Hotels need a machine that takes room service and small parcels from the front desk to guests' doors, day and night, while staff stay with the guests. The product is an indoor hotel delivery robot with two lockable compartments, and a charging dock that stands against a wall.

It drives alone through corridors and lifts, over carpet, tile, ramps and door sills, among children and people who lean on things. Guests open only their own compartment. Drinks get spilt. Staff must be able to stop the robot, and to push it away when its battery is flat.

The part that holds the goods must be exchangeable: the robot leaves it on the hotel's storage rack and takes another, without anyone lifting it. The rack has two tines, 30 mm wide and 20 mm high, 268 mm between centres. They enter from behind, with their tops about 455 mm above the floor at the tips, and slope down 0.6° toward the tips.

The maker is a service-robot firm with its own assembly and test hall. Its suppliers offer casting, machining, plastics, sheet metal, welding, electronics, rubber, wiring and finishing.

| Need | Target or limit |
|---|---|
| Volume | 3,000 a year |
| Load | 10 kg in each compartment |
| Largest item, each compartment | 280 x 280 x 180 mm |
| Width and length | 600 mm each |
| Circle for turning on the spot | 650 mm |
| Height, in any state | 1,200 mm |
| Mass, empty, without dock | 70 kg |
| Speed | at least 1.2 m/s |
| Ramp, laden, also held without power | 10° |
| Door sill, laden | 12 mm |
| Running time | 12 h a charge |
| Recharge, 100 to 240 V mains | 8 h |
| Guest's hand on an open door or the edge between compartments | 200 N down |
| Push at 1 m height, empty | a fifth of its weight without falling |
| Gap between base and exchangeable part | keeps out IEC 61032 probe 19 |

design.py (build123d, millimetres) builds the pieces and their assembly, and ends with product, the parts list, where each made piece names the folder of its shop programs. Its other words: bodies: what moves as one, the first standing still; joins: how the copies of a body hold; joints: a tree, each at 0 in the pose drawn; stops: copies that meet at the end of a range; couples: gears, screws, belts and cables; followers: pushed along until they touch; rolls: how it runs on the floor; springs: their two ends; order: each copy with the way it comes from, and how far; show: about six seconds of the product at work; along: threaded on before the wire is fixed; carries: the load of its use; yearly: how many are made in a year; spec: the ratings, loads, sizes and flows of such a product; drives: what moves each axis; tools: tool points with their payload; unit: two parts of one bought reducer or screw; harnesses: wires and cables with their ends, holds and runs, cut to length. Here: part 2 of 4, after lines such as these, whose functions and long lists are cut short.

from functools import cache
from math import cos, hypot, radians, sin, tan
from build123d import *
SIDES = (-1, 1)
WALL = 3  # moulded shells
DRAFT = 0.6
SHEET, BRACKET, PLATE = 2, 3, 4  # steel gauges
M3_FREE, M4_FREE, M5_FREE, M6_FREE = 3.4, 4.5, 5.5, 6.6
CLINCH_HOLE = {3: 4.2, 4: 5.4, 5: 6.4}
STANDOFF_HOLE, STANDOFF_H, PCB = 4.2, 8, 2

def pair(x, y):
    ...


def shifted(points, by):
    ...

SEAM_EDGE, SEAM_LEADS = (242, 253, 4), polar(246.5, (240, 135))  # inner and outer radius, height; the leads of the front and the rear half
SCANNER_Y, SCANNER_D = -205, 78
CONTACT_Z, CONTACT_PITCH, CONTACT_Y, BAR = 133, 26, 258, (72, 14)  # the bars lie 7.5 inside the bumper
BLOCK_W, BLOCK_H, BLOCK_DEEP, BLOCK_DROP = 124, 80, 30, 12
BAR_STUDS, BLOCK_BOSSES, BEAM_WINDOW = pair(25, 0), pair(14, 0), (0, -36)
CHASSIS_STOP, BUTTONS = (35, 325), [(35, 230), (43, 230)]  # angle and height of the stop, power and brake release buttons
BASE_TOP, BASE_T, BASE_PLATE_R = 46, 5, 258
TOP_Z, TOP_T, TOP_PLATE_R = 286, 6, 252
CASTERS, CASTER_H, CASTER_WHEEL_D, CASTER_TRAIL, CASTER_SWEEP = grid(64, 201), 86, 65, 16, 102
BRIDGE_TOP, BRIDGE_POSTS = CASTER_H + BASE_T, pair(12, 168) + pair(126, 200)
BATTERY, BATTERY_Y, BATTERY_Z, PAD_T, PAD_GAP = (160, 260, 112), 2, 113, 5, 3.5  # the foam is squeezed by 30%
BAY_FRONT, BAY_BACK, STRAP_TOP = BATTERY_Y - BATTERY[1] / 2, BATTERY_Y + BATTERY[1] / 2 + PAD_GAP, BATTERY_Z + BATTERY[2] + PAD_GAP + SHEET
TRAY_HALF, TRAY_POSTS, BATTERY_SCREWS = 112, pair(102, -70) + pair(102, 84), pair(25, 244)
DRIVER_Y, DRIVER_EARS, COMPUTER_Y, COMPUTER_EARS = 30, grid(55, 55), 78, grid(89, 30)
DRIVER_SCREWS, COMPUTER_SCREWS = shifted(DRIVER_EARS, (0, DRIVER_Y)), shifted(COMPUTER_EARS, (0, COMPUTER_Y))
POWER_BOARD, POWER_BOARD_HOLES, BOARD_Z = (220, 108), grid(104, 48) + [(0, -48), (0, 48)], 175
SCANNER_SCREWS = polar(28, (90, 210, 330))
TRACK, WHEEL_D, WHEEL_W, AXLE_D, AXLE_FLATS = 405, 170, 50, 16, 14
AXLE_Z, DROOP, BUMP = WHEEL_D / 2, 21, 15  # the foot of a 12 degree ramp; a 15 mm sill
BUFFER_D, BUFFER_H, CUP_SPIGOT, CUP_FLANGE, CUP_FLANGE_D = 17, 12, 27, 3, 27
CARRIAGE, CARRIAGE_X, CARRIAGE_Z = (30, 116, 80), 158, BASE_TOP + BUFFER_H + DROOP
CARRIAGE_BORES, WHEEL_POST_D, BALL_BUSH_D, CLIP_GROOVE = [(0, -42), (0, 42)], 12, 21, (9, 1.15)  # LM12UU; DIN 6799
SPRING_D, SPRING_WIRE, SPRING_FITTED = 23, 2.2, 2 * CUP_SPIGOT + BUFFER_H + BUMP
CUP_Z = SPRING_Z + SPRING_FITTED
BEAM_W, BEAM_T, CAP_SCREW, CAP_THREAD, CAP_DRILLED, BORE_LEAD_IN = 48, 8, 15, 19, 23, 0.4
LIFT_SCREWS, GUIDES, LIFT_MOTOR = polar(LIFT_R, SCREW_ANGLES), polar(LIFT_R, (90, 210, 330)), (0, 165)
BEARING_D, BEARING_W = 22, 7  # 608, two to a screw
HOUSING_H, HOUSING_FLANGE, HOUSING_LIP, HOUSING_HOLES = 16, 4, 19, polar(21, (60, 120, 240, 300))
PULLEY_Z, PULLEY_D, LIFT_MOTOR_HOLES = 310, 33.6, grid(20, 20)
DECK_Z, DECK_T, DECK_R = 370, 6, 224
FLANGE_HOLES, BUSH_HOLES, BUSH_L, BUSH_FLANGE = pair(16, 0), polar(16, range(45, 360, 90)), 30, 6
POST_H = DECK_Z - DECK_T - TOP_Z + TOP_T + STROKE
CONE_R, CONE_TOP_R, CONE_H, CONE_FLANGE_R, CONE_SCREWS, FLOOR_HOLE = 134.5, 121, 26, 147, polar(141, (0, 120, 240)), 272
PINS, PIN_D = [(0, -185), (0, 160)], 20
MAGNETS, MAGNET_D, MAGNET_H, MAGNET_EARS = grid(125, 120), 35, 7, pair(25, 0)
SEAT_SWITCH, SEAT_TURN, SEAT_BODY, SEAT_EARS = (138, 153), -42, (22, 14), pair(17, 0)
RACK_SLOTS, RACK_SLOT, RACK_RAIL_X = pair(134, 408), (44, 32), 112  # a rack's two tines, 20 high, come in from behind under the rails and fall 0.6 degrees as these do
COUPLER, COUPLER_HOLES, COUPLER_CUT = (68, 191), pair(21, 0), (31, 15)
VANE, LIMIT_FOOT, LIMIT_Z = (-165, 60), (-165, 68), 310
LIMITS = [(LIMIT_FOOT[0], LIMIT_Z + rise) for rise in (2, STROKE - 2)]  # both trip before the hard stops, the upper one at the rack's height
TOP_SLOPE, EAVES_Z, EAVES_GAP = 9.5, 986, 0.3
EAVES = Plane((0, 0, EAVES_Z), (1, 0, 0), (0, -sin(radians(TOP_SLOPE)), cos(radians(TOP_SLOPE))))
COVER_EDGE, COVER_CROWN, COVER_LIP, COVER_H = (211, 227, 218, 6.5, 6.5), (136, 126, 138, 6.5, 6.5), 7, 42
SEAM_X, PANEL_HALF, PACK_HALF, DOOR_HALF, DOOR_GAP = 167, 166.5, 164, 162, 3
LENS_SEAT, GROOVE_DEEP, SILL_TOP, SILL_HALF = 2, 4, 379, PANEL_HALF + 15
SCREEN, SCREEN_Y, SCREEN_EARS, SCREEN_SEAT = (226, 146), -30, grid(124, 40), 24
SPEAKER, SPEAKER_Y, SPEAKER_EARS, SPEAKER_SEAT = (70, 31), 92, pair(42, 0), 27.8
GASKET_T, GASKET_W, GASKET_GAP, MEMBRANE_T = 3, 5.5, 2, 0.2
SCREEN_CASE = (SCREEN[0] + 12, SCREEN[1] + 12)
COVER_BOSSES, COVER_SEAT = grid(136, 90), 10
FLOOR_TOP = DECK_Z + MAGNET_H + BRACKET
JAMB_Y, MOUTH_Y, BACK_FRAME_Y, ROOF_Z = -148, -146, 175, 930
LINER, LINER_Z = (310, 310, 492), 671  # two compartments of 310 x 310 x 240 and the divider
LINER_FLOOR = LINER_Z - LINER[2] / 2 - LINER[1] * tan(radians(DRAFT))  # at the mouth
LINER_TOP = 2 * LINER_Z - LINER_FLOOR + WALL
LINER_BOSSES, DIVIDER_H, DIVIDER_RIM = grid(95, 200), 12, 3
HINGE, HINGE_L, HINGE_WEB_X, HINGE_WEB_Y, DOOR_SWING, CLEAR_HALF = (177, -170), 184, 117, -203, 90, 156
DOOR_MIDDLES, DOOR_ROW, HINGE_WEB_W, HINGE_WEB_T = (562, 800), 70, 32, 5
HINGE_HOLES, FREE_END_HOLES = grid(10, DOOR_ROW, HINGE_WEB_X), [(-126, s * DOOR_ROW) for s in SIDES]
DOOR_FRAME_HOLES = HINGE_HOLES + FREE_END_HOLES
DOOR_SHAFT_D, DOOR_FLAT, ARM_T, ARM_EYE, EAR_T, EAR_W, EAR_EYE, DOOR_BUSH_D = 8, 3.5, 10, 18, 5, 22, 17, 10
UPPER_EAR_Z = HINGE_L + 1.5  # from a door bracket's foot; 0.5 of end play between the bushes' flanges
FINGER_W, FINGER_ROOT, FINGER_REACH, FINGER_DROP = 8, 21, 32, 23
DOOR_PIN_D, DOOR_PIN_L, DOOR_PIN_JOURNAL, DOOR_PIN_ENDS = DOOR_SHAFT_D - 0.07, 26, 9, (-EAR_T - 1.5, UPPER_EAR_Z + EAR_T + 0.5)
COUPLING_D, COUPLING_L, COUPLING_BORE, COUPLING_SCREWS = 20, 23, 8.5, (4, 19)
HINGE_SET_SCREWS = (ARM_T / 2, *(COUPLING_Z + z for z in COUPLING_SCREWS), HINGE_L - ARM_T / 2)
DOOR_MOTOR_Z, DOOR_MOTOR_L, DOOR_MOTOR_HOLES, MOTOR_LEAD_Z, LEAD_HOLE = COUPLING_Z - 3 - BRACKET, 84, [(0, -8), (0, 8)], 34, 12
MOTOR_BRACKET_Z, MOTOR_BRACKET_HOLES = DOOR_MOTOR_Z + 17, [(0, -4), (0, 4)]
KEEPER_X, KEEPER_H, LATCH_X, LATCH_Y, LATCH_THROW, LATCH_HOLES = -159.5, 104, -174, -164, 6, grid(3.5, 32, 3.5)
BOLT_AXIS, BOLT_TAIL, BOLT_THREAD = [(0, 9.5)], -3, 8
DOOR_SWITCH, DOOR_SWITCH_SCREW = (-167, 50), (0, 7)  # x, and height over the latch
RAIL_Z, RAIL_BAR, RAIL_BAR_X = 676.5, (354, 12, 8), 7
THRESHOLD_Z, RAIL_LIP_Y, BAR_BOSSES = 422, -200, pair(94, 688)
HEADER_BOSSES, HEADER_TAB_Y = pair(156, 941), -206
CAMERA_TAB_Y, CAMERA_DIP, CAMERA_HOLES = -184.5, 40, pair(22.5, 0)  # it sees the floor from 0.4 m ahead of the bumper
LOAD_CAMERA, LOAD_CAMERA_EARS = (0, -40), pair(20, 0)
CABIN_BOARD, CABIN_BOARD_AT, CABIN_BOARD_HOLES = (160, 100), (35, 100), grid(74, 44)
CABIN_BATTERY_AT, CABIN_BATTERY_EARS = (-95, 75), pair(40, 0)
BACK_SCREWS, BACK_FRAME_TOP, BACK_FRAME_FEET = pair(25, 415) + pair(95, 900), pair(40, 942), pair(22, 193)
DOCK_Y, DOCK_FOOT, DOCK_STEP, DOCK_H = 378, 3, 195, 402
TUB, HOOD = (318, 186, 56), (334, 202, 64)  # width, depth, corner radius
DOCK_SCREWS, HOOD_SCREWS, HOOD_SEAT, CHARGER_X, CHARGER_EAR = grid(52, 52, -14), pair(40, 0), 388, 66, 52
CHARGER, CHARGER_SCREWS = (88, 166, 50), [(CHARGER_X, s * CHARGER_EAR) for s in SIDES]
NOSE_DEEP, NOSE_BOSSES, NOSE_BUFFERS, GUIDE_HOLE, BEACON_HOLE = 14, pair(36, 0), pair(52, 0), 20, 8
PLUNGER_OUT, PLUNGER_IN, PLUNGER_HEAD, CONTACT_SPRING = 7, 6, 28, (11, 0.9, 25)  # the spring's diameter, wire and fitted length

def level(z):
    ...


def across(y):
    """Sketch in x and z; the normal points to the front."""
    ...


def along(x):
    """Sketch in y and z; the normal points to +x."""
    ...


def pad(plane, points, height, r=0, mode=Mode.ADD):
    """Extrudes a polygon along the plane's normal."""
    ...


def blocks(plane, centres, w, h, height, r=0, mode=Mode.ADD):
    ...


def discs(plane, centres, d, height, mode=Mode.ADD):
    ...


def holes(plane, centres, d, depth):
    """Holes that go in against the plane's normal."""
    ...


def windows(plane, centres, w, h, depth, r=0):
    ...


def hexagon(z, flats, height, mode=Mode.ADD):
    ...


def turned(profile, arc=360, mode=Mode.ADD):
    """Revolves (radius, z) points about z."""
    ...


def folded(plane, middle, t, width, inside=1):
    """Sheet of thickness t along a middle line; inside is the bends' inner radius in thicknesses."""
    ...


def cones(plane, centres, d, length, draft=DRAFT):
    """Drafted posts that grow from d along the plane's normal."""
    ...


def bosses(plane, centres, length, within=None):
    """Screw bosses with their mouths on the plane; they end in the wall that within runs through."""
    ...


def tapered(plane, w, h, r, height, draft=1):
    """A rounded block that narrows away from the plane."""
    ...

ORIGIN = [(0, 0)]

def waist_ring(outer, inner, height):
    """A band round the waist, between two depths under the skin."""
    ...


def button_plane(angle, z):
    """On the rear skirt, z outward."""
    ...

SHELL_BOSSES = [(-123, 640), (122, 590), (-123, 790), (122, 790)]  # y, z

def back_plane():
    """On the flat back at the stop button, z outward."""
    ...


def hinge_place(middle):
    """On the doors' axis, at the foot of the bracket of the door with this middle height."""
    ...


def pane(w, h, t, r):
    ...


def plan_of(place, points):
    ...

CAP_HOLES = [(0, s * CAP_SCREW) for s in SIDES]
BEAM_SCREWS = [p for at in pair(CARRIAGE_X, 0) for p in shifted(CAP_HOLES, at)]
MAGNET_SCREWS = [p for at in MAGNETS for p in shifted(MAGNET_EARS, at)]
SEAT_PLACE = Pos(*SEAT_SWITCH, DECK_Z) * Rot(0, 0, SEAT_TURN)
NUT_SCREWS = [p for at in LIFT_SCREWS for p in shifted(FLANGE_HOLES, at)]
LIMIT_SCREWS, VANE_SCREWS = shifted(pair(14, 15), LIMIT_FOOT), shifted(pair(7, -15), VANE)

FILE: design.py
def make_battery_strap():
    """The tunnel into which the battery slides, and the lip to which it is screwed."""
    x, low, high, lip = BATTERY[0] / 2 + 2, BATTERY_Z + SHEET / 2, STRAP_TOP - SHEET / 2, BAY_FRONT + SHEET / 2
    with BuildPart() as part:
        folded(across(96), [(-TRAY_HALF, low), (-x, low), (-x, high), (x, high), (x, low), (TRAY_HALF, low)], SHEET, 178)
        folded(along(-40), [(-70, high), (lip, high), (lip, STRAP_TOP + 23)], SHEET, 80)
        windows(along(TRAY_HALF), [(7, BATTERY_Z)], 118, 110, 2 * TRAY_HALF, 15)  # the wheels' leads loop here
        holes(level(BATTERY_Z + SHEET), TRAY_POSTS, M6_FREE, SHEET)
        holes(level(STRAP_TOP), DRIVER_SCREWS, CLINCH_HOLE[4], SHEET)
        holes(across(BAY_FRONT), BATTERY_SCREWS, CLINCH_HOLE[5], SHEET)
    return part.part


def make_battery_pad():
    return pane(90, 80, PAD_T, 5)


def make_board_tray():
    """The battery's shelf, level with the hatch; its back wall takes the power board."""
    low, y, face = BATTERY_Z - SHEET / 2, BAY_BACK + SHEET / 2, across(BAY_BACK)
    with BuildPart() as part:
        folded(along(-TRAY_HALF), [(BAY_FRONT, low), (y, low), (y, STRAP_TOP)], SHEET, 2 * TRAY_HALF)
        windows(level(BATTERY_Z), pair(TRAY_HALF, 7) + pair(TRAY_HALF, -145), 64, 118, SHEET, 8)
        windows(level(BATTERY_Z), [(0, 7)], 104, 118, SHEET, 15)
        holes(level(BATTERY_Z), TRAY_POSTS, M6_FREE, SHEET)
        holes(face, shifted(POWER_BOARD_HOLES, (0, BOARD_Z)), STANDOFF_HOLE, SHEET)
    return part.part


def make_contact_bracket():
    y, low = CONTACT_Y - BLOCK_DEEP - BRACKET / 2, BRIDGE_TOP + BRACKET / 2
    with BuildPart() as part:
        folded(along(-29), [(BRIDGE_POSTS[0][1] - 10, low), (y, low), (y, CONTACT_Z + 8)], BRACKET, 58)
        holes(level(BRIDGE_TOP + BRACKET), BRIDGE_POSTS[:2], M6_FREE, BRACKET)
        holes(across(y - 2), shifted(BLOCK_BOSSES, (0, CONTACT_Z)), 3.9, 4)
    return part.part


def block_body(inset=0, deep=16):
    return tapered(Plane((0, -BLOCK_DROP, -deep)), BLOCK_W - 2 * inset, BLOCK_H - 2 * inset, 10 - inset, deep - inset)


def make_contact_block():
    """Insulator of the charge bars; its face is at z = 0."""
    with BuildPart() as part:
        add(block_body())
        add(block_body(WALL), mode=Mode.SUBTRACT)
        bosses(level(-BLOCK_DEEP), BLOCK_BOSSES, BLOCK_DEEP - 1)
        add(tapered(level(0), BAR[0], 2.4, 1, 2 * SHEET))  # keeps flat metal from bridging the bars
        windows(level(0), [BEAM_WINDOW], 22, 8, WALL, 2)
        holes(level(0), [(x, s * CONTACT_PITCH / 2) for x, _ in BAR_STUDS for s in SIDES], M4_FREE, WALL)
    return part.part


def make_contact_bar():
    with BuildPart() as part:
        with BuildSketch():
            SlotOverall(*BAR)
        extrude(amount=SHEET)
        holes(level(SHEET), BAR_STUDS, 4, SHEET)
    return part.part


# ---- Suspension
AXLE_SEAT = AXLE_Z + AXLE_FLATS / 2 - CARRIAGE_Z
WHEEL_POST_H, WHEEL_POST_GROOVE = TOP_Z - TOP_T - BASE_TOP, CUP_Z + CUP_FLANGE - BASE_TOP
M6_DEPTH, M6_DRILLED = 12, 16


def blind_m6(z, way):
    turned([(r, z + way * d) for r, d in ((0, 0), (3, 0), (3, M6_DEPTH), (2.5, M6_DEPTH), (2.5, M6_DRILLED), (0, M6_DRILLED + 1.5))], mode=Mode.SUBTRACT)


def make_wheel_carriage():
    """Seats a motor's axle by its flats, between two bores with a ball bush at each end."""
    with BuildPart() as part:
        blocks(level(0), ORIGIN, *CARRIAGE)
        discs(level(0), CARRIAGE_BORES, BALL_BUSH_D, CARRIAGE[2], Mode.SUBTRACT)
        chamfer(part.edges().filter_by(GeomType.CIRCLE), BORE_LEAD_IN)
        blocks(level(0), ORIGIN, CARRIAGE[0], AXLE_D + 0.1, AXLE_SEAT, mode=Mode.SUBTRACT)
        discs(level(0), CAP_HOLES, 5, CAP_DRILLED, Mode.SUBTRACT)
        discs(level(0), CAP_HOLES, 6, CAP_THREAD, Mode.SUBTRACT)
    return part.part


def make_axle_beam():
    """Ties the two carriages together and clamps both axles."""
    with BuildPart() as part:
        blocks(level(0), ORIGIN, 2 * CARRIAGE_X + CARRIAGE[0] - 1, BEAM_W, -BEAM_T, 3)
        holes(level(0), BEAM_SCREWS, M6_FREE, BEAM_T)
    return part.part


def make_wheel_post():
    r, h, z, (groove_d, groove_w) = WHEEL_POST_D / 2, WHEEL_POST_H, WHEEL_POST_GROOVE, CLIP_GROOVE
    with BuildPart() as part:
        turned([(0, 0), (r - 0.5, 0), (r, 0.5), (r, z), (groove_d / 2, z), (groove_d / 2, z + groove_w), (r, z + groove_w), (r, h - 0.5), (r - 0.5, h), (0, h)])
        blind_m6(0, 1)
        blind_m6(h, -1)
    return part.part


def make_spring():
    with BuildPart() as part:
        discs(level(0), ORIGIN, SPRING_D, SPRING_FITTED)
        holes(level(SPRING_FITTED), ORIGIN, SPRING_D - 2 * SPRING_WIRE, SPRING_FITTED)
    return part.part


def make_spring_cup():
    with BuildPart() as part:
        turned([(6.2, -CUP_SPIGOT), (8.4, -CUP_SPIGOT), (8.8, 0), (CUP_FLANGE_D / 2, 0), (CUP_FLANGE_D / 2, CUP_FLANGE), (6.5, CUP_FLANGE)])
    return part.part


# ---- Lift
HOUSING_OUTSIDE = [(15.5, HOUSING_H), (16, HOUSING_H - 0.5), (16, HOUSING_FLANGE), (26, HOUSING_FLANGE), (26, 0)]
# 22 H7; the outer rings lie between the top plate and the lip, so the screws can push and pull
HOUSING_BORE = [(BEARING_D / 2 + 0.5, 0), (BEARING_D / 2, 0.5), (BEARING_D / 2, 2 * BEARING_W), (HOUSING_LIP / 2, 2 * BEARING_W), (HOUSING_LIP / 2, HOUSING_H)]
POST_SHOULDER, TOMMY_Z, TOMMY_D = DECK_Z - DECK_T - TOP_Z - BUSH_L, 26, 4
POST_PROFILE = [(5.2, POST_H), (5.995, POST_H - 0.8), (5.995, POST_SHOULDER), (9, POST_SHOULDER), (9, 0)]
PIN_PROFILE = [(1, 20), (PIN_D / 2 - 0.1, 11), (PIN_D / 2 - 0.1, 0)]


def make_bearing_housing():
    with BuildPart() as part:
        turned(HOUSING_OUTSIDE + HOUSING_BORE)
        holes(level(HOUSING_FLANGE), HOUSING_HOLES, M4_FREE, HOUSING_FLANGE)
    return part.part


def make_guide_post():
    with BuildPart() as part:
        turned([(0, POST_H), *POST_PROFILE, (0, 0)])
        blind_m6(0, 1)
        blind_m6(POST_H, -1)
        holes(along(10), [(0, TOMMY_Z)], TOMMY_D, 20)  # a bar holds the post while its screws are tightened
    return part.part


def make_stop_collar():
    with BuildPart() as part:
        discs(level(0), ORIGIN, 22, BRACKET)
        holes(level(BRACKET), ORIGIN, M6_FREE, BRACKET)
    return part.part


def make_locating_pin():
    with BuildPart() as part:
        turned([(0, PIN_PROFILE[0][1]), *PIN_PROFILE, (0, 0)])
        blind_m6(0, 1)
    return part.part


def make_deck():
    top = level(DECK_Z)
    with BuildPart() as part:
        discs(top, ORIGIN, 2 * DECK_R, -DECK_T)
        holes(top, ORIGIN, 130, DECK_T)
        holes(top, LIFT_SCREWS, 14, DECK_T)
        holes(top, NUT_SCREWS, M4_FREE, DECK_T)
        holes(top, PINS + GUIDES, M6_FREE, DECK_T)
        holes(top, MAGNETS, MAGNET_D + 1, DECK_T)
        holes(top, VANE_SCREWS + MAGNET_SCREWS + CONE_SCREWS, 4, DECK_T)
        holes(top, shifted(COUPLER_HOLES, COUPLER) + plan_of(SEAT_PLACE, SEAT_EARS), 3, DECK_T)
        windows(Plane(SEAT_PLACE), ORIGIN, SEAT_BODY[0] + 1, SEAT_BODY[1] + 1, DECK_T, 1)
        windows(top, [COUPLER], *COUPLER_CUT, DECK_T, 1)
    return part.part


def cone_line(inset):
    """From the deck up to the axis."""
    return [(CONE_R + 0.3 - inset, 0), (CONE_R - inset, CONE_H - CONE_R + CONE_TOP_R - 0.4 * inset), (CONE_TOP_R - 0.4 * inset, CONE_H - inset), (0, CONE_H - inset)]


def make_deck_cover():
    """Shuts the chassis over the lead screws and the belt."""
    with BuildPart() as part:
        turned([(CONE_FLANGE_R, 0), (CONE_FLANGE_R, WALL), (CONE_R + 0.3, WALL), *cone_line(0)[1:], *cone_line(WALL)[::-1]])
        holes(level(WALL), CONE_SCREWS, M4_FREE, WALL)
    return part.part


def make_limit_bracket():
    (x, y), low = LIMIT_FOOT, TOP_Z + SHEET / 2
    with BuildPart() as part:
        folded(along(x - 22), [(y + 23, low), (y + 1, low), (y + 1, LIMITS[1][1] + 10)], SHEET, 44)
        holes(level(TOP_Z + SHEET), LIMIT_SCREWS, M4_FREE, SHEET)
        holes(across(y), LIMITS, 8.4, SHEET)
    return part.part


def make_limit_vane():
    """Covers the lower switch only when the deck is down, and uncovers the upper one only when it is up."""
    (x, y), high = VANE, DECK_Z - DECK_T - SHEET / 2
    with BuildPart() as part:
        folded(along(x - 14), [(y - 23, high), (y - 1, high), (y - 1, LIMIT_Z)], SHEET, 28)
        holes(level(DECK_Z - DECK_T), VANE_SCREWS, M4_FREE, SHEET)
    return part.part


# ---- Cabin frame
def make_cabin_floor():
    top = level(FLOOR_TOP)
    with BuildPart() as part:
        discs(top, ORIGIN, 2 * DECK_R, -BRACKET)
        holes(top, ORIGIN, FLOOR_HOLE, BRACKET)
        holes(top, PINS[1:], PIN_D + 0.3, BRACKET)
        with BuildSketch(top):  # a slot for the front pin takes up the error in pitch
            with Locations(PINS[0]):
                SlotOverall(PIN_D + 4, PIN_D + 0.3, rotation=90)
        extrude(amount=-BRACKET, mode=Mode.SUBTRACT)
        holes(top, BACK_FRAME_FEET, CLINCH_HOLE[4], BRACKET)
        holes(top, shifted(COUPLER_HOLES, COUPLER), 3, BRACKET)
        windows(top, [COUPLER], *COUPLER_CUT, BRACKET, 1)
    return part.part


@cache
def make_right_wall():
    """Its top flange follows the eaves and carries the top cover."""
    x, seat, front = SEAM_X - SHEET / 2, COVER_SEAT - SHEET / 2, JAMB_Y + SHEET
    corners = [tuple(EAVES.from_local_coords((0, y, z)))[1:] for y, z in ((110, -10), (110, 30), (-110, 30), (-110, -10))]
    with BuildPart() as part:
        folded(Plane(EAVES.from_local_coords((0, 300)), (1, 0, 0), -EAVES.y_dir), [(x, -700), (x, seat), (128, seat)], SHEET, 600)
        pad(along(130), [(front, FLOOR_TOP), (138, FLOOR_TOP), (138, ROOF_Z + 8), *corners, (front, ROOF_Z + 8)], 50, mode=Mode.INTERSECT)
        windows(along(SEAM_X), [(0, 510), (0, 695)], 220, 160, SHEET, 20)
        windows(along(SEAM_X), [(0, 858)], 220, 96, SHEET, 20)
        windows(along(SEAM_X), [(45, 957)], 90, 34, SHEET, 12)
        holes(along(SEAM_X), SHELL_BOSSES, 3.9, SHEET)
        holes(EAVES.offset(COVER_SEAT), COVER_BOSSES[2:], 3.9, SHEET)
    return part.part


def make_left_wall():
    with BuildPart() as part:
        add(make_right_wall())
        mirror(about=Plane.YZ, mode=Mode.REPLACE)
    return part.part


def make_rack_rail():
    """About the middle of its upper outer edge. The liner lies on it, and on a rack the cabin hangs by it."""
    with BuildPart() as part:
        folded(across(135), [(-SHEET / 2, -20), (-SHEET / 2, -SHEET / 2), (RACK_RAIL_X - SEAM_X, -SHEET / 2)], SHEET, 270)
    return part.part


def make_front_frame():
    """Door jambs and apron, 1.7 clear of the liner's mouth."""
    top, sill, jamb, edge = ROOF_Z - SHEET, 417, 163, 187
    half = [(jamb, sill), (jamb, top), (edge, top), (edge, 412), (166, 400), (166, FLOOR_TOP)]
    with BuildPart() as part:
        pad(across(JAMB_Y + SHEET), half + [(-x, z) for x, z in half[::-1]], SHEET)
        holes(across(JAMB_Y), [(HINGE[0], z - HINGE_L / 2 + MOTOR_LEAD_Z) for z in DOOR_MIDDLES], LEAD_HOLE, SHEET)
        windows(across(JAMB_Y), [(HINGE[0], z - HINGE_L / 2 + MOTOR_BRACKET_Z) for z in DOOR_MIDDLES], 9, 18, SHEET, 4)
    return part.part


def make_threshold():
    """The step in front of the lower compartment."""
    with BuildPart() as part:
        folded(along(-162), [(JAMB_Y - 1, 404), (JAMB_Y - 1, THRESHOLD_Z - 1), (-245, THRESHOLD_Z - 1)], SHEET, 324)
        discs(level(400), ORIGIN, 480, 30, Mode.INTERSECT)
    return part.part


def make_waist_rail():
    top = level(RAIL_Z + SHEET / 2)
    with BuildPart() as part:
        half = [(170, -170), (140, -199), (106, -199), (106, -190)]
        pad(top, [(184, JAMB_Y), *half, *((-x, y) for x, y in half[::-1]), (-170, JAMB_Y)], -SHEET)  # the loom passes its left end
        folded(along(-102), [(-185, RAIL_Z), (RAIL_LIP_Y + 1, RAIL_Z), (RAIL_LIP_Y + 1, 695)], SHEET, 204)
        holes(across(RAIL_LIP_Y), BAR_BOSSES, 3.9, SHEET)
    return part.part


def make_rail_bar():
    """Stiffens the waist rail for a guest who leans on it."""
    with BuildPart() as part:
        Box(*RAIL_BAR)
    return part.part


def camera_plane():
    """On the roof's front tab, z along the depth camera's view."""
    view = Vector(0, -cos(radians(CAMERA_DIP)), -sin(radians(CAMERA_DIP)))
    root = Plane((0, CAMERA_TAB_Y, ROOF_Z - SHEET / 2), (1, 0, 0), view)
    return Plane(root.from_local_coords((0, 22, SHEET / 2)), (1, 0, 0), view)


LENS_HOLE, VENT_HOLE, DRIVER_HOLE = 16, 8, 12


def driver_ways(z):
    """Where a driver, held in the upper compartment, passes this height on its way to the top cover's screws."""
    return [(p.X, p.Y + (p.Z - z) * tan(radians(TOP_SLOPE))) for p in map(EAVES.from_local_coords, COVER_BOSSES)]


def make_roof():
    top, z, half = level(ROOF_Z), ROOF_Z - SHEET / 2, SEAM_X - SHEET
    tab_end = camera_plane().from_local_coords((0, 9, -SHEET / 2))
    with BuildPart() as part:
        side = [(half, 160), (half, -196), (145, -196), (145, -206), (52, -206), (52, -172)]
        pad(top, side + [(-x, y) for x, y in side[::-1]], -SHEET)
        folded(along(-55), [(150, z), (BACK_FRAME_Y - 1, z), (BACK_FRAME_Y - 1, 950)], SHEET, 110)
        folded(along(-32), [(-165, z), (CAMERA_TAB_Y, z), (tab_end.Y, tab_end.Z)], SHEET, 64)
        for x in (-half, half - 17):
            folded(along(x), [(-190, z), (HEADER_TAB_Y + 1, z), (HEADER_TAB_Y + 1, 947)], SHEET, 17)
        holes(top, [LOAD_CAMERA], 15, SHEET)
        windows(top, [(20, -100)], 170, 60, SHEET, 15)
        windows(top, [CABIN_BOARD_AT], 120, 70, SHEET, 15)
        holes(top, shifted(CABIN_BOARD_HOLES, CABIN_BOARD_AT), STANDOFF_HOLE, SHEET)
        holes(top, shifted(LOAD_CAMERA_EARS, LOAD_CAMERA) + shifted(CABIN_BATTERY_EARS, CABIN_BATTERY_AT), CLINCH_HOLE[3], SHEET)
        holes(top, driver_ways(ROOF_Z), DRIVER_HOLE, SHEET)
        holes(across(BACK_FRAME_Y - SHEET), BACK_FRAME_TOP, CLINCH_HOLE[4], SHEET)
        holes(across(HEADER_TAB_Y), HEADER_BOSSES, 3.9, SHEET)
        holes(camera_plane(), CAMERA_HOLES, M3_FREE, SHEET)
    return part.part


def make_back_frame():
    y, low, face = BACK_FRAME_Y + SHEET / 2, FLOOR_TOP + SHEET / 2, across(BACK_FRAME_Y)
    half = [(34, 370), (34, 425), (110, 455), (110, 915), (55, 935), (55, 950)]
    with BuildPart() as part:
        folded(along(-110), [(y + 26, low), (y, low), (y, 950)], SHEET, 220)
        pad(across(210), half + [(-x, z) for x, z in half[::-1]], 50, mode=Mode.INTERSECT)
        windows(face, [(0, 570), (0, 790)], 100, 190, SHEET, 20)
        holes(face, shifted(LINER_BOSSES, (0, LINER_Z)), 3.9, SHEET)
        holes(face, BACK_FRAME_TOP, M4_FREE, SHEET)
        holes(face, BACK_SCREWS, CLINCH_HOLE[4], SHEET)
        holes(level(FLOOR_TOP + SHEET), BACK_FRAME_FEET, M4_FREE, SHEET)
    return part.part


LEDGE_TOP = LINER_Z - DIVIDER_H / 2  # at the back wall


def liner_body(grow=0, past=0):
    """The room of both compartments, with a bead in each side for the divider."""
    w, deep, h = LINER
    with BuildPart() as part:
        for y in (MOUTH_Y - past, MOUTH_Y + deep + grow):
            g = grow + (MOUTH_Y + deep - y) * tan(radians(DRAFT))
            with BuildSketch(across(y)):
                with Locations((0, LINER_Z)):
                    RectangleRounded(w + 2 * g, h + 2 * g, 12 + g)
                with Locations(*pair(w / 2 + 8, LEDGE_TOP - 9)):
                    Rectangle(40 - 2 * g, 18 - 2 * g, mode=Mode.SUBTRACT)
        loft(ruled=True)
    return part.part


def liner_moulding():
    with BuildPart() as part:
        add(liner_body(WALL))
        add(liner_body(0, 1), mode=Mode.SUBTRACT)
        bosses(across(BACK_FRAME_Y), shifted(LINER_BOSSES, (0, LINER_Z)), 9.5)
    return part.part


def make_liner():
    with BuildPart() as part:
        add(liner_moulding())
        holes(level(ROOF_Z), [LOAD_CAMERA], LENS_HOLE, 15)
        holes(level(ROOF_Z), driver_ways(LINER_TOP), DRIVER_HOLE, 15)
        holes(across(150), [(0, LINER_Z)], VENT_HOLE, 30)
    return part.part


def divider_body(inset=0):
    return tapered(Plane((0, -154, 0)), 308 - 2 * inset, 306 - 2 * inset, 6 - inset, DIVIDER_H - inset if inset else DIVIDER_H + DIVIDER_RIM)


def make_divider():
    """About the middle of its rear lower edge."""
    with BuildPart() as part:
        add(divider_body())
        add(divider_body(WALL), mode=Mode.SUBTRACT)
        add(tapered(Plane((0, -154, DIVIDER_H)), 302, 300, 3, DIVIDER_RIM, -10), mode=Mode.SUBTRACT)  # the rim holds a spilt cup
        for k in (-90, -30, 30, 90):
            rib = [(k - 0.7, 2), (k + 0.7, 2), (k + 0.9, 10), (k - 0.9, 10)]
            pad(across(-2.5), rib, 303)
            pad(along(-152.5), shifted(rib, (-154, 0)), 305)
    return part.part


def make_door_bracket():
    """About the door's axis: the upright between the two arms, to which the door is screwed."""
    web, middle = across(HINGE_WEB_Y - HINGE[1]), (-HINGE[0], HINGE_L / 2)
    with BuildPart() as part:
        blocks(web, shifted([(HINGE_WEB_X, 0)], middle), HINGE_WEB_W, HINGE_L, -HINGE_WEB_T)
        holes(web, shifted(HINGE_HOLES, middle), 3.9, HINGE_WEB_T)
    return part.part


def arm_blank():
    """About the door's axis: a gooseneck that reaches round the side shell's edge."""
    x, web, back = HINGE_WEB_X - HINGE[0], HINGE_WEB_Y + HINGE_WEB_T - HINGE[1], HINGE[0] - CLEAR_HALF
    left, right = (x + s * HINGE_WEB_W / 2 for s in SIDES)
    neck = [(left, web - 9), (left, -14), (x, back), (-20, back), (1, 3), (-4, -7), (-25, 11.5), (-49, 11.5), (-49, -10), (right, -22), (right, web - 9)]
    with BuildPart() as part:
        pad(level(0), neck, ARM_T, 5)
        split(bisect_by=across(web), keep=Keep.BOTTOM)
        discs(level(0), ORIGIN, ARM_EYE, ARM_T)
        holes(level(ARM_T), ORIGIN, DOOR_SHAFT_D, ARM_T)
    return part.part


def make_door_arm():
    with BuildPart() as part:
        add(arm_blank())
        holes(across(-ARM_EYE / 2), [(0, ARM_T / 2)], 4, ARM_EYE / 2)
    return part.part


def make_hinge_bracket():
    """About the door's axis: a bush in each ear, of which the lower one also takes the door's weight; the upper ear ends in the door's stop."""
    t, y, top = EAR_T, JAMB_Y - HINGE[1] - EAR_T / 2, UPPER_EAR_Z + EAR_T
    edge, finger_x, finger_y = EAR_W / 2, FINGER_W - EAR_W / 2, t / 2 - FINGER_REACH
    with BuildPart() as part:
        folded(along(-edge), [(0, -1 - t / 2), (y, -1 - t / 2), (y, top - t / 2), (finger_y, top - t / 2), (finger_y, top - FINGER_DROP)], t, EAR_W)
        pad(level(top), [(edge, -t), (finger_x, -FINGER_ROOT), (finger_x, -FINGER_REACH), (edge, -FINGER_REACH)], -FINGER_DROP, mode=Mode.SUBTRACT)
        for s in SIDES:
            pad(level(-1), [(s * EAR_EYE / 2, 0), (s * edge, 0), (s * edge, 10)], -t, mode=Mode.SUBTRACT)
        discs(level(-1), ORIGIN, EAR_EYE, -t)
        for ear in (level(-1), level(top)):
            holes(ear, ORIGIN, DOOR_BUSH_D, t)
        holes(across(y - t / 2), shifted(MOTOR_BRACKET_HOLES, (0, MOTOR_BRACKET_Z)), M3_FREE, t)
        holes(across(y - t / 2), [(0, MOTOR_LEAD_Z)], LEAD_HOLE, t)
    return part.part


def make_motor_bracket():
    """About the door's axis; it is screwed to the hinge bracket from behind."""
    t, back, top = BRACKET, JAMB_Y - HINGE[1] - EAR_T, level(DOOR_MOTOR_Z + BRACKET)
    with BuildPart() as part:
        folded(along(-EAR_W / 2), [(-12, DOOR_MOTOR_Z + t / 2), (back - t / 2, DOOR_MOTOR_Z + t / 2), (back - t / 2, MOTOR_BRACKET_Z + 9)], t, EAR_W)
        fillet(part.edges().filter_by(Axis.Z).group_by(Axis.Y)[0], 8)
        holes(top, ORIGIN, DOOR_SHAFT_D + 0.5, t)
        holes(top, DOOR_MOTOR_HOLES, M3_FREE, t)
        holes(across(back - t), shifted(MOTOR_BRACKET_HOLES, (0, MOTOR_BRACKET_Z)), 3, t)
    return part.part


def make_door_frame():
    """About a door's middle height. It carries the panel from the hinge to the keeper, whose shoulders close on the buffers."""
    face, edge = HINGE_WEB_Y + HINGE_WEB_T, DOOR_ROW + 11
    y, keeper = face + SHEET / 2, along(KEEPER_X + SHEET / 2)
    with BuildPart() as part:
        blocks(across(face), [(-9, 0)], 286, 2 * edge - 8, -SHEET, 4)
        folded(along(-138), [(y - 11, -edge), (y, -edge), (y, edge), (y - 11, edge)], SHEET, 232)
        folded(level(-KEEPER_H / 2), [(-140, y), (KEEPER_X, y), (KEEPER_X, LATCH_Y - 1)], SHEET, KEEPER_H)
        windows(keeper, [(LATCH_Y, s * 36) for s in SIDES], 6, 48, SHEET)
        windows(keeper, [(LATCH_Y - 11, 0)], 12, 12, SHEET, 1)  # 1 mm of play behind the bolt
        windows(across(face), [(-9, 0)], 190, 110, SHEET, 15)
        holes(across(face), DOOR_FRAME_HOLES, 3.9, SHEET)
    return part.part


def make_door_lining():
    return pane(220, 146, 1, 8)


def make_latch_bracket():
    """Bridges the loom on the left jamb."""
    x, y = -184, LATCH_Y + SHEET / 2
    with BuildPart() as part:
        folded(level(-40), [(x, JAMB_Y), (x, y), (-CLEAR_HALF, y)], SHEET, KEEPER_H)
        holes(across(LATCH_Y), shifted(LATCH_HOLES, (LATCH_X, 0)) + shifted([DOOR_SWITCH_SCREW], DOOR_SWITCH), 3, SHEET)
    return part.part


DOOR_PIN_PROFILE = [(DOOR_PIN_D / 2 - 0.6, DOOR_PIN_L), (DOOR_PIN_D / 2, DOOR_PIN_L - 0.6), (DOOR_PIN_D / 2, 0)]


def make_door_pin():
    """A journal for the bush, then a flat for the set screws of arm and coupling."""
    with BuildPart() as part:
        turned([(0, DOOR_PIN_L), *DOOR_PIN_PROFILE, (0, 0)])
        windows(level(DOOR_PIN_L), [(0, -DOOR_FLAT - 1)], DOOR_SHAFT_D, 2, DOOR_PIN_L - DOOR_PIN_JOURNAL)
    return part.part


# ---- Dock, about its own middle
def tub_body(inset=0):
    w, d, r = TUB
    return tapered(level(DOCK_FOOT + inset), w - 2 * inset, d - 2 * inset, r - inset, DOCK_STEP + 10 - DOCK_FOOT - inset, -1)


def hood_body(inset=0):
    w, d, r = HOOD
    with BuildPart() as part:
        with BuildSketch(level(DOCK_STEP)):
            RectangleRounded(w - 2 * inset, d - 2 * inset, r - inset)
        extrude(amount=DOCK_H - DOCK_STEP - inset, taper=1)
        fillet(part.edges().group_by(Axis.Z)[-1], 28 - inset)
    return part.part


def nose_plane():
    """On the face of the dock's nose, which leans with the tub's front; z toward the robot."""
    lean = radians(1)
    return Plane((0, -TUB[1] / 2 - (CONTACT_Z - DOCK_FOOT) * tan(lean), CONTACT_Z), (1, 0, 0), (0, -cos(lean), -sin(lean))).offset(NOSE_DEEP)


def plunger_tip(row):
    """Where a docked contact meets its bar, in the nose's coordinates."""
    nose, y = nose_plane(), row * CONTACT_PITCH / 2
    return Vector(0, y, (CONTACT_Y + SHEET - DOCK_Y - nose.from_local_coords((0, y)).Y) / nose.z_dir.Y - 0.03)


def inlet_window():
    """For an IEC 60320 C13 cord, at the side so that the dock stands flat against its wall."""
    return tapered(Plane((145, 0, 35), (0, 1, 0), (1, 0, 0)), 36, 28, 3, 70, -1)

def tub_moulding():
    with BuildPart() as part:
        add(tub_body())
        add(tub_body(WALL), mode=Mode.SUBTRACT)
        add(inlet_window(), mode=Mode.SUBTRACT)
        holes(level(DOCK_FOOT + WALL), DOCK_SCREWS + CHARGER_SCREWS, M4_FREE, WALL)
        windows(level(DOCK_FOOT + WALL), [(s * x, 0) for s in SIDES for x in (92, 102, 112, 122)], 4, 60, WALL, 1.5)  # vents
    return part.part


TUB_HOLES = {GUIDE_HOLE: [(0, s * CONTACT_PITCH / 2) for s in SIDES], BEACON_HOLE: [BEAM_WINDOW], 3.9: NOSE_BOSSES}


def make_dock_tub():
    with BuildPart() as part:
        add(tub_moulding())
        for d, centres in TUB_HOLES.items():
            holes(nose_plane(), centres, d, NOSE_DEEP + 5)
    return part.part


def hood_wells(inset):
    return cones(level(HOOD_SEAT + inset), HOOD_SCREWS, 16 - 2 * inset, 20, 1)


def make_dock_hood():
    with BuildPart() as part:
        add(hood_body())
        add(hood_body(WALL) - hood_wells(0), mode=Mode.SUBTRACT)
        add(hood_wells(2.5), mode=Mode.SUBTRACT)
        holes(level(DOCK_H), HOOD_SCREWS, M4_FREE, 20)
    return part.part


def make_dock_frame():
    low, high = DOCK_FOOT + WALL + PLATE / 2, HOOD_SEAT - PLATE / 2
    with BuildPart() as part:
        folded(across(60), [(78, low), (-86, low), (-86, high), (48, high)], PLATE, 120)
        pad(along(-90), [(-60, 0), (60, 0), (60, 40), (25, 300), (25, 400), (-25, 400), (-25, 300), (-60, 40)], 180, mode=Mode.INTERSECT)
        holes(level(20), DOCK_SCREWS + CHARGER_SCREWS, 4, 20)
        holes(level(HOOD_SEAT), HOOD_SCREWS, 4, PLATE)
    return part.part


GUIDE_FLOOR = -PLUNGER_HEAD - CONTACT_SPRING[2]  # from a docked contact's tip
PLUNGER_END, PLUNGER_THREAD, PLUNGER_DRILLED = GUIDE_FLOOR - WALL - PLUNGER_OUT, 8, 12
PLUNGER_PROFILE = [(3.5, PLUNGER_END), (3.5, GUIDE_FLOOR + PLUNGER_IN), (4.3, GUIDE_FLOOR + PLUNGER_IN), (4.3, -PLUNGER_HEAD), (5.7, -PLUNGER_HEAD), (6.2, 0.5 - PLUNGER_HEAD), (6.2, -2), (2, 0)]


def guide_bores(grow=0):
    return [bore for tip in map(plunger_tip, SIDES) for bore in cones(level(tip.Z + GUIDE_FLOOR - grow), [(0, tip.Y)], 12.3 + 2 * grow, grow - tip.Z - GUIDE_FLOOR)]


def make_dock_nose():
    """Guides the two sprung contacts and holds the beacon; its face is at z = 0."""
    with BuildPart() as part:
        add(block_body(0, NOSE_DEEP))
        add(block_body(WALL, NOSE_DEEP), mode=Mode.SUBTRACT)
        bosses(level(-NOSE_DEEP), NOSE_BOSSES, NOSE_DEEP - 2)
        add(guide_bores(WALL))
        add(guide_bores(), mode=Mode.SUBTRACT)
        holes(level(0), TUB_HOLES[GUIDE_HOLE], 7.3, -PLUNGER_END)
        windows(level(0), [BEAM_WINDOW], 22, 8, WALL, 2)
    return part.part


def make_dock_contact():
    """A plunger, tip at z = 0; its ring terminal is screwed straight onto its tail."""
    with BuildPart() as part:
        turned([*PLUNGER_PROFILE, (0, 0), *((r, PLUNGER_END + deep) for r, deep in ((0, PLUNGER_DRILLED), (1.65, PLUNGER_DRILLED - 1), (1.65, PLUNGER_THREAD), (2, PLUNGER_THREAD), (2, 0)))])
    return part.part


def make_contact_spring():
    d, wire, fitted = CONTACT_SPRING
    return sleeve(d, d - 2 * wire, fitted)


def circuit_board(size, mounts):
    with BuildPart() as part:
        blocks(level(0), ORIGIN, *size, PCB)
        holes(level(PCB), mounts, 3.2, PCB)
    return part.part


def make_power_board():
    return circuit_board(POWER_BOARD, POWER_BOARD_HOLES)


def make_cabin_board():
    return circuit_board(CABIN_BOARD, CABIN_BOARD_HOLES)


# ---- Standard parts
def button_screw(d, length):
    """ISO 7380."""
    r, h = {3: 2.85, 4: 3.8, 5: 4.75, 6: 5.25}[d], 0.55 * d
    with BuildPart() as part:
        turned([(0, -length), (0.38 * d, -length), (d / 2, 0.12 * d - length), (d / 2, 0), (r, 0), (r, 0.15 * h), (0.85 * r, 0.5 * h), (0.42 * d, h), (0, h)])
        hexagon(h, 0.62 * d, -0.6 * h, Mode.SUBTRACT)
    return part.part


def tapping_screw(length):
    with BuildPart() as part:
        turned([(0, -length), (0.35, -length), (1.75, 2.8 - length), (1.75, 0), (3.3, 0), (3.3, 1.7), (2.25, 2.9), (0, 2.9)])
        windows(level(2.9), ORIGIN, 3.6, 0.8, 1.6)
        windows(level(2.9), ORIGIN, 0.8, 3.6, 1.6)
    return part.part


def make_set_screw():
    with BuildPart() as part:
        turned([(0, -6), (1.5, -6), (2, -5.5), (2, 0), (0, 0)])
        hexagon(0, 2, -2, Mode.SUBTRACT)
    return part.part


def make_lock_nut():
    with BuildPart() as part:
        hexagon(0, 13, 6.8)
        turned([(0, 6.8), (6.1, 6.8), (5.2, 9.2), (0, 9.2)])
        holes(level(10), ORIGIN, 8, 10)
    return part.part


def nut(d, flats, height):
    with BuildPart() as part:
        hexagon(0, flats, height)
        holes(level(height), ORIGIN, d, height)
    return part.part


def clinch_nut(d):
    body, height = {3: (6.3, 1.5), 4: (7.9, 2), 5: (8.7, 2)}[d]
    with BuildPart() as part:
        turned([(d / 2, -0.9), (CLINCH_HOLE[d] / 2, -0.9), (CLINCH_HOLE[d] / 2, 0), (body / 2, 0), (body / 2, height), (d / 2, height)])
    return part.part


def sleeve(d, bore, length):
    with BuildPart() as part:
        turned([(bore / 2, 0), (d / 2, 0), (d / 2, length), (bore / 2, length)])
    return part.part


def e_clip(groove, outside, t):
    with BuildPart() as part:
        add(sleeve(outside, groove, t))
        pad(level(0), [(0, 0), (outside, -0.7 * outside), (outside, 0.7 * outside)], t, mode=Mode.SUBTRACT)
    return part.part


def hex_spacer(length, d=4):
    with BuildPart() as part:
        hexagon(0, d + 4, length)
        discs(level(0), ORIGIN, d, -6)
        holes(level(length), ORIGIN, d, 10)
    return part.part


def flange_bush(bore, d, flange, length):
    with BuildPart() as part:
        turned([(bore / 2, 1), (flange / 2, 1), (flange / 2, 0), (d / 2, 0), (d / 2, 1.4 - length), (d / 2 - 0.3, 1 - length), (bore / 2, 1 - length)])
    return part.part


def foot(d, h):
    with BuildPart() as part:
        turned([(0, 0), (d / 2, 0), (0.42 * d, -h), (0, -h)])
    return part.part


def make_tie_mount():
    with BuildPart() as part:
        blocks(level(0), ORIGIN, 19, 19, 1.5, 2)
        blocks(level(1.5), ORIGIN, 10, 8, 3.5)
        windows(across(-5), [(0, 2.5)], 5, 2, 10)
    return part.part


# ---- Bought units
AXLE_END = TRACK / 2 - CARRIAGE_X + CARRIAGE[0] / 2


def make_hub_stator():
    """Hollow axle with flats, and the 27-slot wound core with the spring brake's magnet inside it."""
    with BuildPart() as part:
        turned([(4.5, -AXLE_END), (AXLE_D / 2, -AXLE_END), (AXLE_D / 2, -24.5), (7.5, -24.5), (7.5, -14.5), (11, -14.5), (11, -2), (36, -2), (36, -16), (59, -16),
                (59, 16), (36, 16), (36, 12), (11, 12), (11, 14.5), (7.5, 14.5), (7.5, 22.5), (0, 22.5), (0, 8 - AXLE_END), (4.5, 8 - AXLE_END)])
        blocks(level(-AXLE_END), pair(AXLE_FLATS / 2 + 2, 0), 4, AXLE_D, CARRIAGE[0], mode=Mode.SUBTRACT)
        with BuildSketch():
            with PolarLocations(52, 27):
                Rectangle(18, 3)
        extrude(amount=16, both=True, mode=Mode.SUBTRACT)
    return part.part


def make_hub_rotor():
    """Magnet drum and both end plates."""
    w, inside = WHEEL_W / 2, [(14, 24), (14, 23.5), (16, 23.5), (16, 15), (20, 15), (22, 21.5), (64, 21.5), (64, 16), (60, 16)]
    with BuildPart() as part:
        turned([(8.5, -w), (68, -w), (68, w), (22, w), (20, w + 1.5), (0, w + 1.5), (0, 24), *inside, *((r, -z) for r, z in inside[::-1]), (8.5, -24)])
    return part.part


def make_tyre():
    with BuildPart() as part:
        discs(level(-WHEEL_W / 2), ORIGIN, WHEEL_D, WHEEL_W)
        fillet(part.edges().filter_by(GeomType.CIRCLE), 9)
        holes(level(WHEEL_W / 2), ORIGIN, 136, WHEEL_W)
    return part.part


def make_caster_stem():
    with BuildPart() as part:
        turned([(0, 15), (4, 15), (4, 0), (18, 0), (18, -4), (6, -4), (6, -10.1), (11, -10.1), (11, -13), (0, -13)])
    return part.part


def make_caster_fork():
    axle = (CASTER_TRAIL, CASTER_WHEEL_D / 2 - CASTER_H)
    with BuildPart() as part:
        discs(level(-4), ORIGIN, 40, -6)
        for x in (-14, 11.5):
            pad(along(x), [(-13, -8), (13, -8), (axle[0] + 9, axle[1] - 7), (axle[0] - 7, axle[1] - 7)], 2.5, 3)
        discs(along(-15.5), [axle], 6, 31)
        holes(level(0), ORIGIN, 12.1, 11)
    return part.part


def make_caster_wheel():
    with BuildPart() as part:
        discs(level(-10), ORIGIN, CASTER_WHEEL_D, 20)
        fillet(part.edges().filter_by(GeomType.CIRCLE), 5)
        discs(level(-11.3), ORIGIN, 14, 22.6)
        holes(level(12), ORIGIN, 6.1, 24)
    return part.part


def boxed_unit(size, ears=(), hole=M4_FREE):
    """A closed unit on z = 0 with ears 2 thick."""
    with BuildPart() as part:
        blocks(level(0), ORIGIN, *size, 2)
        for x, y in ears:
            blocks(level(0), [(x, y)], 12, 12, 2, 2)
            blocks(level(0), [(x / 2, y) if abs(x) > size[0] / 2 else (x, y / 2)], *((abs(x), 12) if abs(x) > size[0] / 2 else (12, abs(y))), 2)
        if ears:
            holes(level(2), ears, hole, 2)
    return part.part


def finned_unit(size, ears):
    with BuildPart() as part:
        add(boxed_unit(size, ears))
        windows(level(size[2]), [(8 * k, 0) for k in range(-5, 6)], 4, size[1], 5)
    return part.part


def make_battery():
    """With the flange by which it is screwed in, and a grip to draw it out."""
    front = across(BAY_FRONT)
    with BuildPart() as part:
        blocks(level(BATTERY_Z), [(0, BATTERY_Y)], *BATTERY, 2)
        blocks(front, [(0, STRAP_TOP)], 72, 44, 2, 4)
        holes(front.offset(2), BATTERY_SCREWS, M5_FREE, 2)
        blocks(front, [(15, BATTERY_Z + 55)], 100, 14, 28, 4)
        windows(level(STRAP_TOP), [(15, BAY_FRONT - 12)], 84, 20, BATTERY[2], 4)
    return part.part


def make_scanner():
    with BuildPart() as part:
        blocks(level(0), ORIGIN, 74, 70, 23, 8)
        turned([(0, 23), (SCANNER_D / 2, 23), (SCANNER_D / 2, 52), (SCANNER_D / 2 - 2, 54.5), (0, 54.5)])
        discs(level(0), SCANNER_SCREWS, 3, 7, Mode.SUBTRACT)
    return part.part


SHOULDER_Z, SET_SCREW_Z, FLAT_R = TOP_Z + 2 * BEARING_W, PULLEY_Z + 18, 5.5


def make_lead_screw():
    """M8 end, 8 mm journal, pulley seat with a flat, then Tr12x3; z = 0 is its shoulder."""
    top = DECK_Z + CONE_H - WALL - 2 - SHOULDER_Z
    with BuildPart() as part:
        turned([(0, -25), (3.3, -25), (4, -24.3), (4, 0), (6, 0), (6, top - 1), (5, top), (0, top)])
        windows(along(8), [(0, SET_SCREW_Z - SHOULDER_Z)], 12, 7, 8 - FLAT_R)
    return part.part


def make_lead_nut():
    with BuildPart() as part:
        turned([(6.05, 0), (22, 0), (22, -6), (11, -6), (11, -30), (6.05, -30)])
        holes(level(0), FLANGE_HOLES, 4, 6)
    return part.part


def make_guide_bush():
    with BuildPart() as part:
        turned([(6, 0), (21, 0), (21, BUSH_FLANGE), (10.5, BUSH_FLANGE), (10.5, BUSH_L), (6, BUSH_L)])
        holes(level(BUSH_FLANGE), BUSH_HOLES, M4_FREE, BUSH_FLANGE)
    return part.part


def make_pulley():
    r = PULLEY_D / 2
    with BuildPart() as part:
        turned([(6, 0), (19.5, 0), (19.5, 1.5), (r, 1.5), (r, 12.5), (19.5, 12.5), (19.5, 14), (12, 14), (12, 22), (6, 22)])
        holes(along(13), [(0, SET_SCREW_Z - PULLEY_Z)], 4, 9)
    return part.part


def make_belt():
    corners = [LIFT_SCREWS[0], LIFT_SCREWS[1], LIFT_MOTOR, LIFT_SCREWS[2]]
    with BuildPart() as part:
        for reach, mode in ((PULLEY_D / 2 + 1.3, Mode.ADD), (PULLEY_D / 2, Mode.SUBTRACT)):
            with BuildSketch(level(PULLEY_Z + 2.5)):
                Polygon(*corners, align=None)
                offset(amount=reach)
            extrude(amount=9, mode=mode)
    return part.part


def make_lift_motor():
    with BuildPart() as part:
        blocks(level(0), ORIGIN, 64, 56, -42, 5)
        discs(along(-32), [(0, -24)], 45, -82)
        holes(level(0), LIFT_MOTOR_HOLES, 4, 9)
        turned([(0, 0), (6.05, 0), (6.05, -10), (20, -10), (20, -20.1), (6.05, -20.1), (6.05, -35), (0, -35)], mode=Mode.SUBTRACT)
    return part.part


def make_lift_output():
    top = PULLEY_Z + 22 - TOP_Z + TOP_T
    with BuildPart() as part:
        turned([(0, top), (5.5, top), (6, top - 0.5), (6, -10.05), (19, -10.05), (19, -20.05), (6, -20.05), (6, -34), (0, -34)])
        windows(along(8), [(0, top)], 12, 20, 8 - FLAT_R)
    return part.part


def make_door_motor():
    """Planetary gearmotor; its face is on z = 0 and its shaft points up."""
    r = DOOR_SHAFT_D / 2 + 0.05
    with BuildPart() as part:
        turned([(r, 0), (11, 0), (11, -DOOR_MOTOR_L), (0, -DOOR_MOTOR_L), (0, -20), (r, -20), (r, -14.1), (9, -14.1), (9, -8), (r, -8)])
        holes(level(0), DOOR_MOTOR_HOLES, 3, 6)
    return part.part


def make_door_output():
    r = DOOR_SHAFT_D / 2 - 0.02
    with BuildPart() as part:
        turned([(0, 14), (r - 0.6, 14), (r, 13.4), (r, -8.05), (8, -8.05), (8, -14.05), (r, -14.05), (r, -19), (0, -19)])
        windows(level(14), [(0, -DOOR_FLAT - 1)], DOOR_SHAFT_D, 2, 10)
    return part.part


def make_door_coupling():
    r, outer, end = DOOR_SHAFT_D / 2, COUPLING_D / 2, COUPLING_L
    hub = [(0, COUPLING_BORE), (r, COUPLING_BORE), (r, 0), (outer, 0), (outer, COUPLING_BORE), (outer - 0.5, COUPLING_BORE)]
    with BuildPart() as part:
        turned(hub + [(x, end - z) for x, z in hub[::-1]])
        holes(across(-outer), [(0, z) for z in COUPLING_SCREWS], 4, outer)
    return part.part


def make_latch_case():
    with BuildPart() as part:
        blocks(level(0), ORIGIN, 22, 72, 2)
        blocks(level(0), ORIGIN, 22, 56, 17)
        holes(level(2), LATCH_HOLES, M3_FREE, 2)
        windows(along(11), BOLT_AXIS, 7.1, 7.1, 12)
        windows(along(-1), BOLT_AXIS, 10.1, 10.1, LATCH_THROW + 2)
        holes(along(-1), BOLT_AXIS, 6, 10)
    return part.part


def make_latch_bolt():
    with BuildPart() as part:
        pad(across(3.5), [(-1, 6), (17.5, 6), (17.5, 7), (12.5, 13), (-1, 13)], 7)
        blocks(along(BOLT_TAIL), BOLT_AXIS, 10, 10, 2)
        discs(along(BOLT_TAIL), BOLT_AXIS, 3, BOLT_THREAD, Mode.SUBTRACT)
    return part.part


def make_door_switch():
    with BuildPart() as part:
        blocks(level(0), ORIGIN, 8, 23, 9, 1)
        holes(level(9), [DOOR_SWITCH_SCREW], M3_FREE, 9)
    return part.part


def make_spill_dam():
    with BuildPart() as part:
        pad(along(-LINER[0]), [(MOUTH_Y + y, LINER_FLOOR + z) for y, z in ((1, -1), (1, 0.5), (12, 4), (23, 0.7), (23, -1))], 2 * LINER[0])
        add(liner_body(), mode=Mode.INTERSECT)
    return part.part


def make_limit_switch():
    with BuildPart() as part:
        discs(level(-6.5), ORIGIN, 8, 32)
    return part.part


def make_pot_magnet():
    with BuildPart() as part:
        discs(level(MAGNET_H), ORIGIN, MAGNET_D, -29)
        blocks(level(0), ORIGIN, 60, 14, 3, 4)
        holes(level(3), MAGNET_EARS, M4_FREE, 3)
    return part.part


def make_seat_switch():
    with BuildPart() as part:
        blocks(level(0), ORIGIN, *SEAT_BODY, -30, 2)
        blocks(level(0), ORIGIN, 42, SEAT_BODY[1], 2, 4)
        discs(level(0), ORIGIN, 7, MAGNET_H)
        holes(level(2), SEAT_EARS, M3_FREE, 2)
    return part.part


def coupler_half(below, above):
    with BuildPart() as part:
        blocks(level(0), ORIGIN, 50, 18, 2, 3)
        blocks(level(-below), ORIGIN, COUPLER_CUT[0] - 1, COUPLER_CUT[1] - 1, below + above, 2)
        holes(level(2), COUPLER_HOLES, M3_FREE, 2)
    return part.part


def make_screen():
    shoulder = COVER_H - WALL - GASKET_GAP - SCREEN_SEAT + 2
    with BuildPart() as part:
        add(boxed_unit((*SCREEN_CASE, shoulder), SCREEN_EARS, 3.9))
        blocks(level(shoulder), ORIGIN, *SCREEN, GASKET_GAP + WALL, 3.5)
    return part.part


def make_speaker():
    with BuildPart() as part:
        add(boxed_unit((*SPEAKER, 11), SPEAKER_EARS, 3.9))
        windows(level(11), ORIGIN, 56, 19, 2, 9)
    return part.part


def make_depth_camera():
    with BuildPart() as part:
        blocks(level(0), ORIGIN, 90, 25, 25, 10)
        discs(level(0), CAMERA_HOLES, 3, 6, Mode.SUBTRACT)
        holes(level(25), [(-32, 0), (-12, 0), (18, 0), (33, 0)], 8, 1)
    return part.part


def make_load_camera():
    with BuildPart() as part:
        add(boxed_unit((28, 28, 12), LOAD_CAMERA_EARS, M3_FREE))
        discs(level(0), ORIGIN, 14, -3)
    return part.part


def make_waist_sensor():
    with BuildPart() as part:
        blocks(level(0), [(0, 2)], 26, 22, 12, 2)
        discs(level(12), ORIGIN, 11, 9.5)
    return part.part


def make_side_strip():
    with BuildPart() as part:
        add(waist_ring(GROOVE_DEEP - 1.8, GROOVE_DEEP - 0.03, 10))
        split(bisect_by=along(SEAM_X + 5))
    return part.part


def make_stop_button():
    with BuildPart() as part:
        turned([(0, 20), (14, 19), (19, 16), (19, 11), (9, 9), (9, 5), (14.5, 4), (14.5, 0), (11, 0), (11, -26), (0, -26)])
    return part.part


def make_power_button():
    with BuildPart() as part:
        turned([(0, 3.5), (3, 3.5), (3, 1.5), (5.5, 1.5), (6, 0), (4, 0), (4, -14), (0, -14)])
    return part.part


def make_release_button():
    with BuildPart() as part:
        turned([(0, 3), (8, 3), (9.5, 1.5), (9.5, 0), (8, 0), (8, -22), (0, -22)])
        windows(level(3), ORIGIN, 1.6, 7, 10)
    return part.part


def make_seam_edge():
    inner, outer, height = SEAM_EDGE
    with BuildPart() as part:
        turned([(inner, 0), (outer, 0), (outer, height - 1), (outer - 1, height), (inner, height)])
        split(bisect_by=across(-1))
    return part.part


def make_charger():
    with BuildPart() as part:
        add(boxed_unit(CHARGER, pair(CHARGER_EAR, 0)))
        blocks(across(83), [(0, 25)], 31, 23, -9, 2)
        blocks(across(92), [(0, 25)], 24.5, 16.5, 16, 3, Mode.SUBTRACT)  # IEC 60320 C14 inlet
        blocks(across(76), [(-7, 23), (0, 27), (7, 23)], 2, 4, -13)
    return part.part


# ---- Places of the copies
FLIP = Rot(180, 0, 0)
HERE = Location()


def on(plane, points):
    return [plane.location * Pos(*p) for p in points]


def under(plane, points):
    return [place * FLIP for place in on(plane, points)]


def within(place, places):
    return [place * p for p in places]


def outward(side, x, y, z):
    return Pos(side * x, y, z) * Rot(0, side * 90, 0)


DOCK = Pos(0, DOCK_Y)
BLOCK = Plane((0, CONTACT_Y, CONTACT_Z), (-1, 0, 0), (0, 1, 0))
BARS = [(0, s * CONTACT_PITCH / 2) for s in SIDES]
STUDS = [p for bar in BARS for p in shifted(BAR_STUDS, bar)]
REAR_TRAY = Plane((0, BAY_BACK, BOARD_Z), (-1, 0, 0), (0, 1, 0))
BATTERY_PADS = [Pos(0, DRIVER_Y, STRAP_TOP - SHEET) * FLIP, across(BAY_BACK).location * Pos(0, BATTERY_Z + BATTERY[2] / 2)]
WHEELS = [outward(s, TRACK / 2, 0, AXLE_Z) for s in SIDES]
PULLEYS = LIFT_SCREWS + [LIFT_MOTOR]
LIFT_BEARINGS = [Pos(*at, TOP_Z + rise) for at in LIFT_SCREWS for rise in (0, BEARING_W)]
POST_END = DECK_Z - DECK_T - POST_H
LATCHES = on(across(LATCH_Y), [(LATCH_X, z) for z in DOOR_MIDDLES])
DOOR_SWITCHES = on(across(LATCH_Y), [(DOOR_SWITCH[0], z + DOOR_SWITCH[1]) for z in DOOR_MIDDLES])
FRAME_BACK = across(HINGE_WEB_Y + HINGE_WEB_T + SHEET)
HINGES = [hinge_place(z) for z in DOOR_MIDDLES]
DOOR_MOTORS = [place * Pos(Z=DOOR_MOTOR_Z) for place in HINGES]
DOOR_SET_SCREWS = [screw for place in HINGES for screw in within(place, on(across(-DOOR_FLAT - 6), [(0, z) for z in HINGE_SET_SCREWS]))]
RACK_RAILS = [Pos(s * (SEAM_X - SHEET), MOUTH_Y, LINER_FLOOR - WALL) * Rot(DRAFT, 0, 0) * Pos(0, -MOUTH_Y) * Rot(0, 0, 90 - 90 * s) for s in SIDES]
STOPS = [back_plane(), button_plane(*CHASSIS_STOP)]
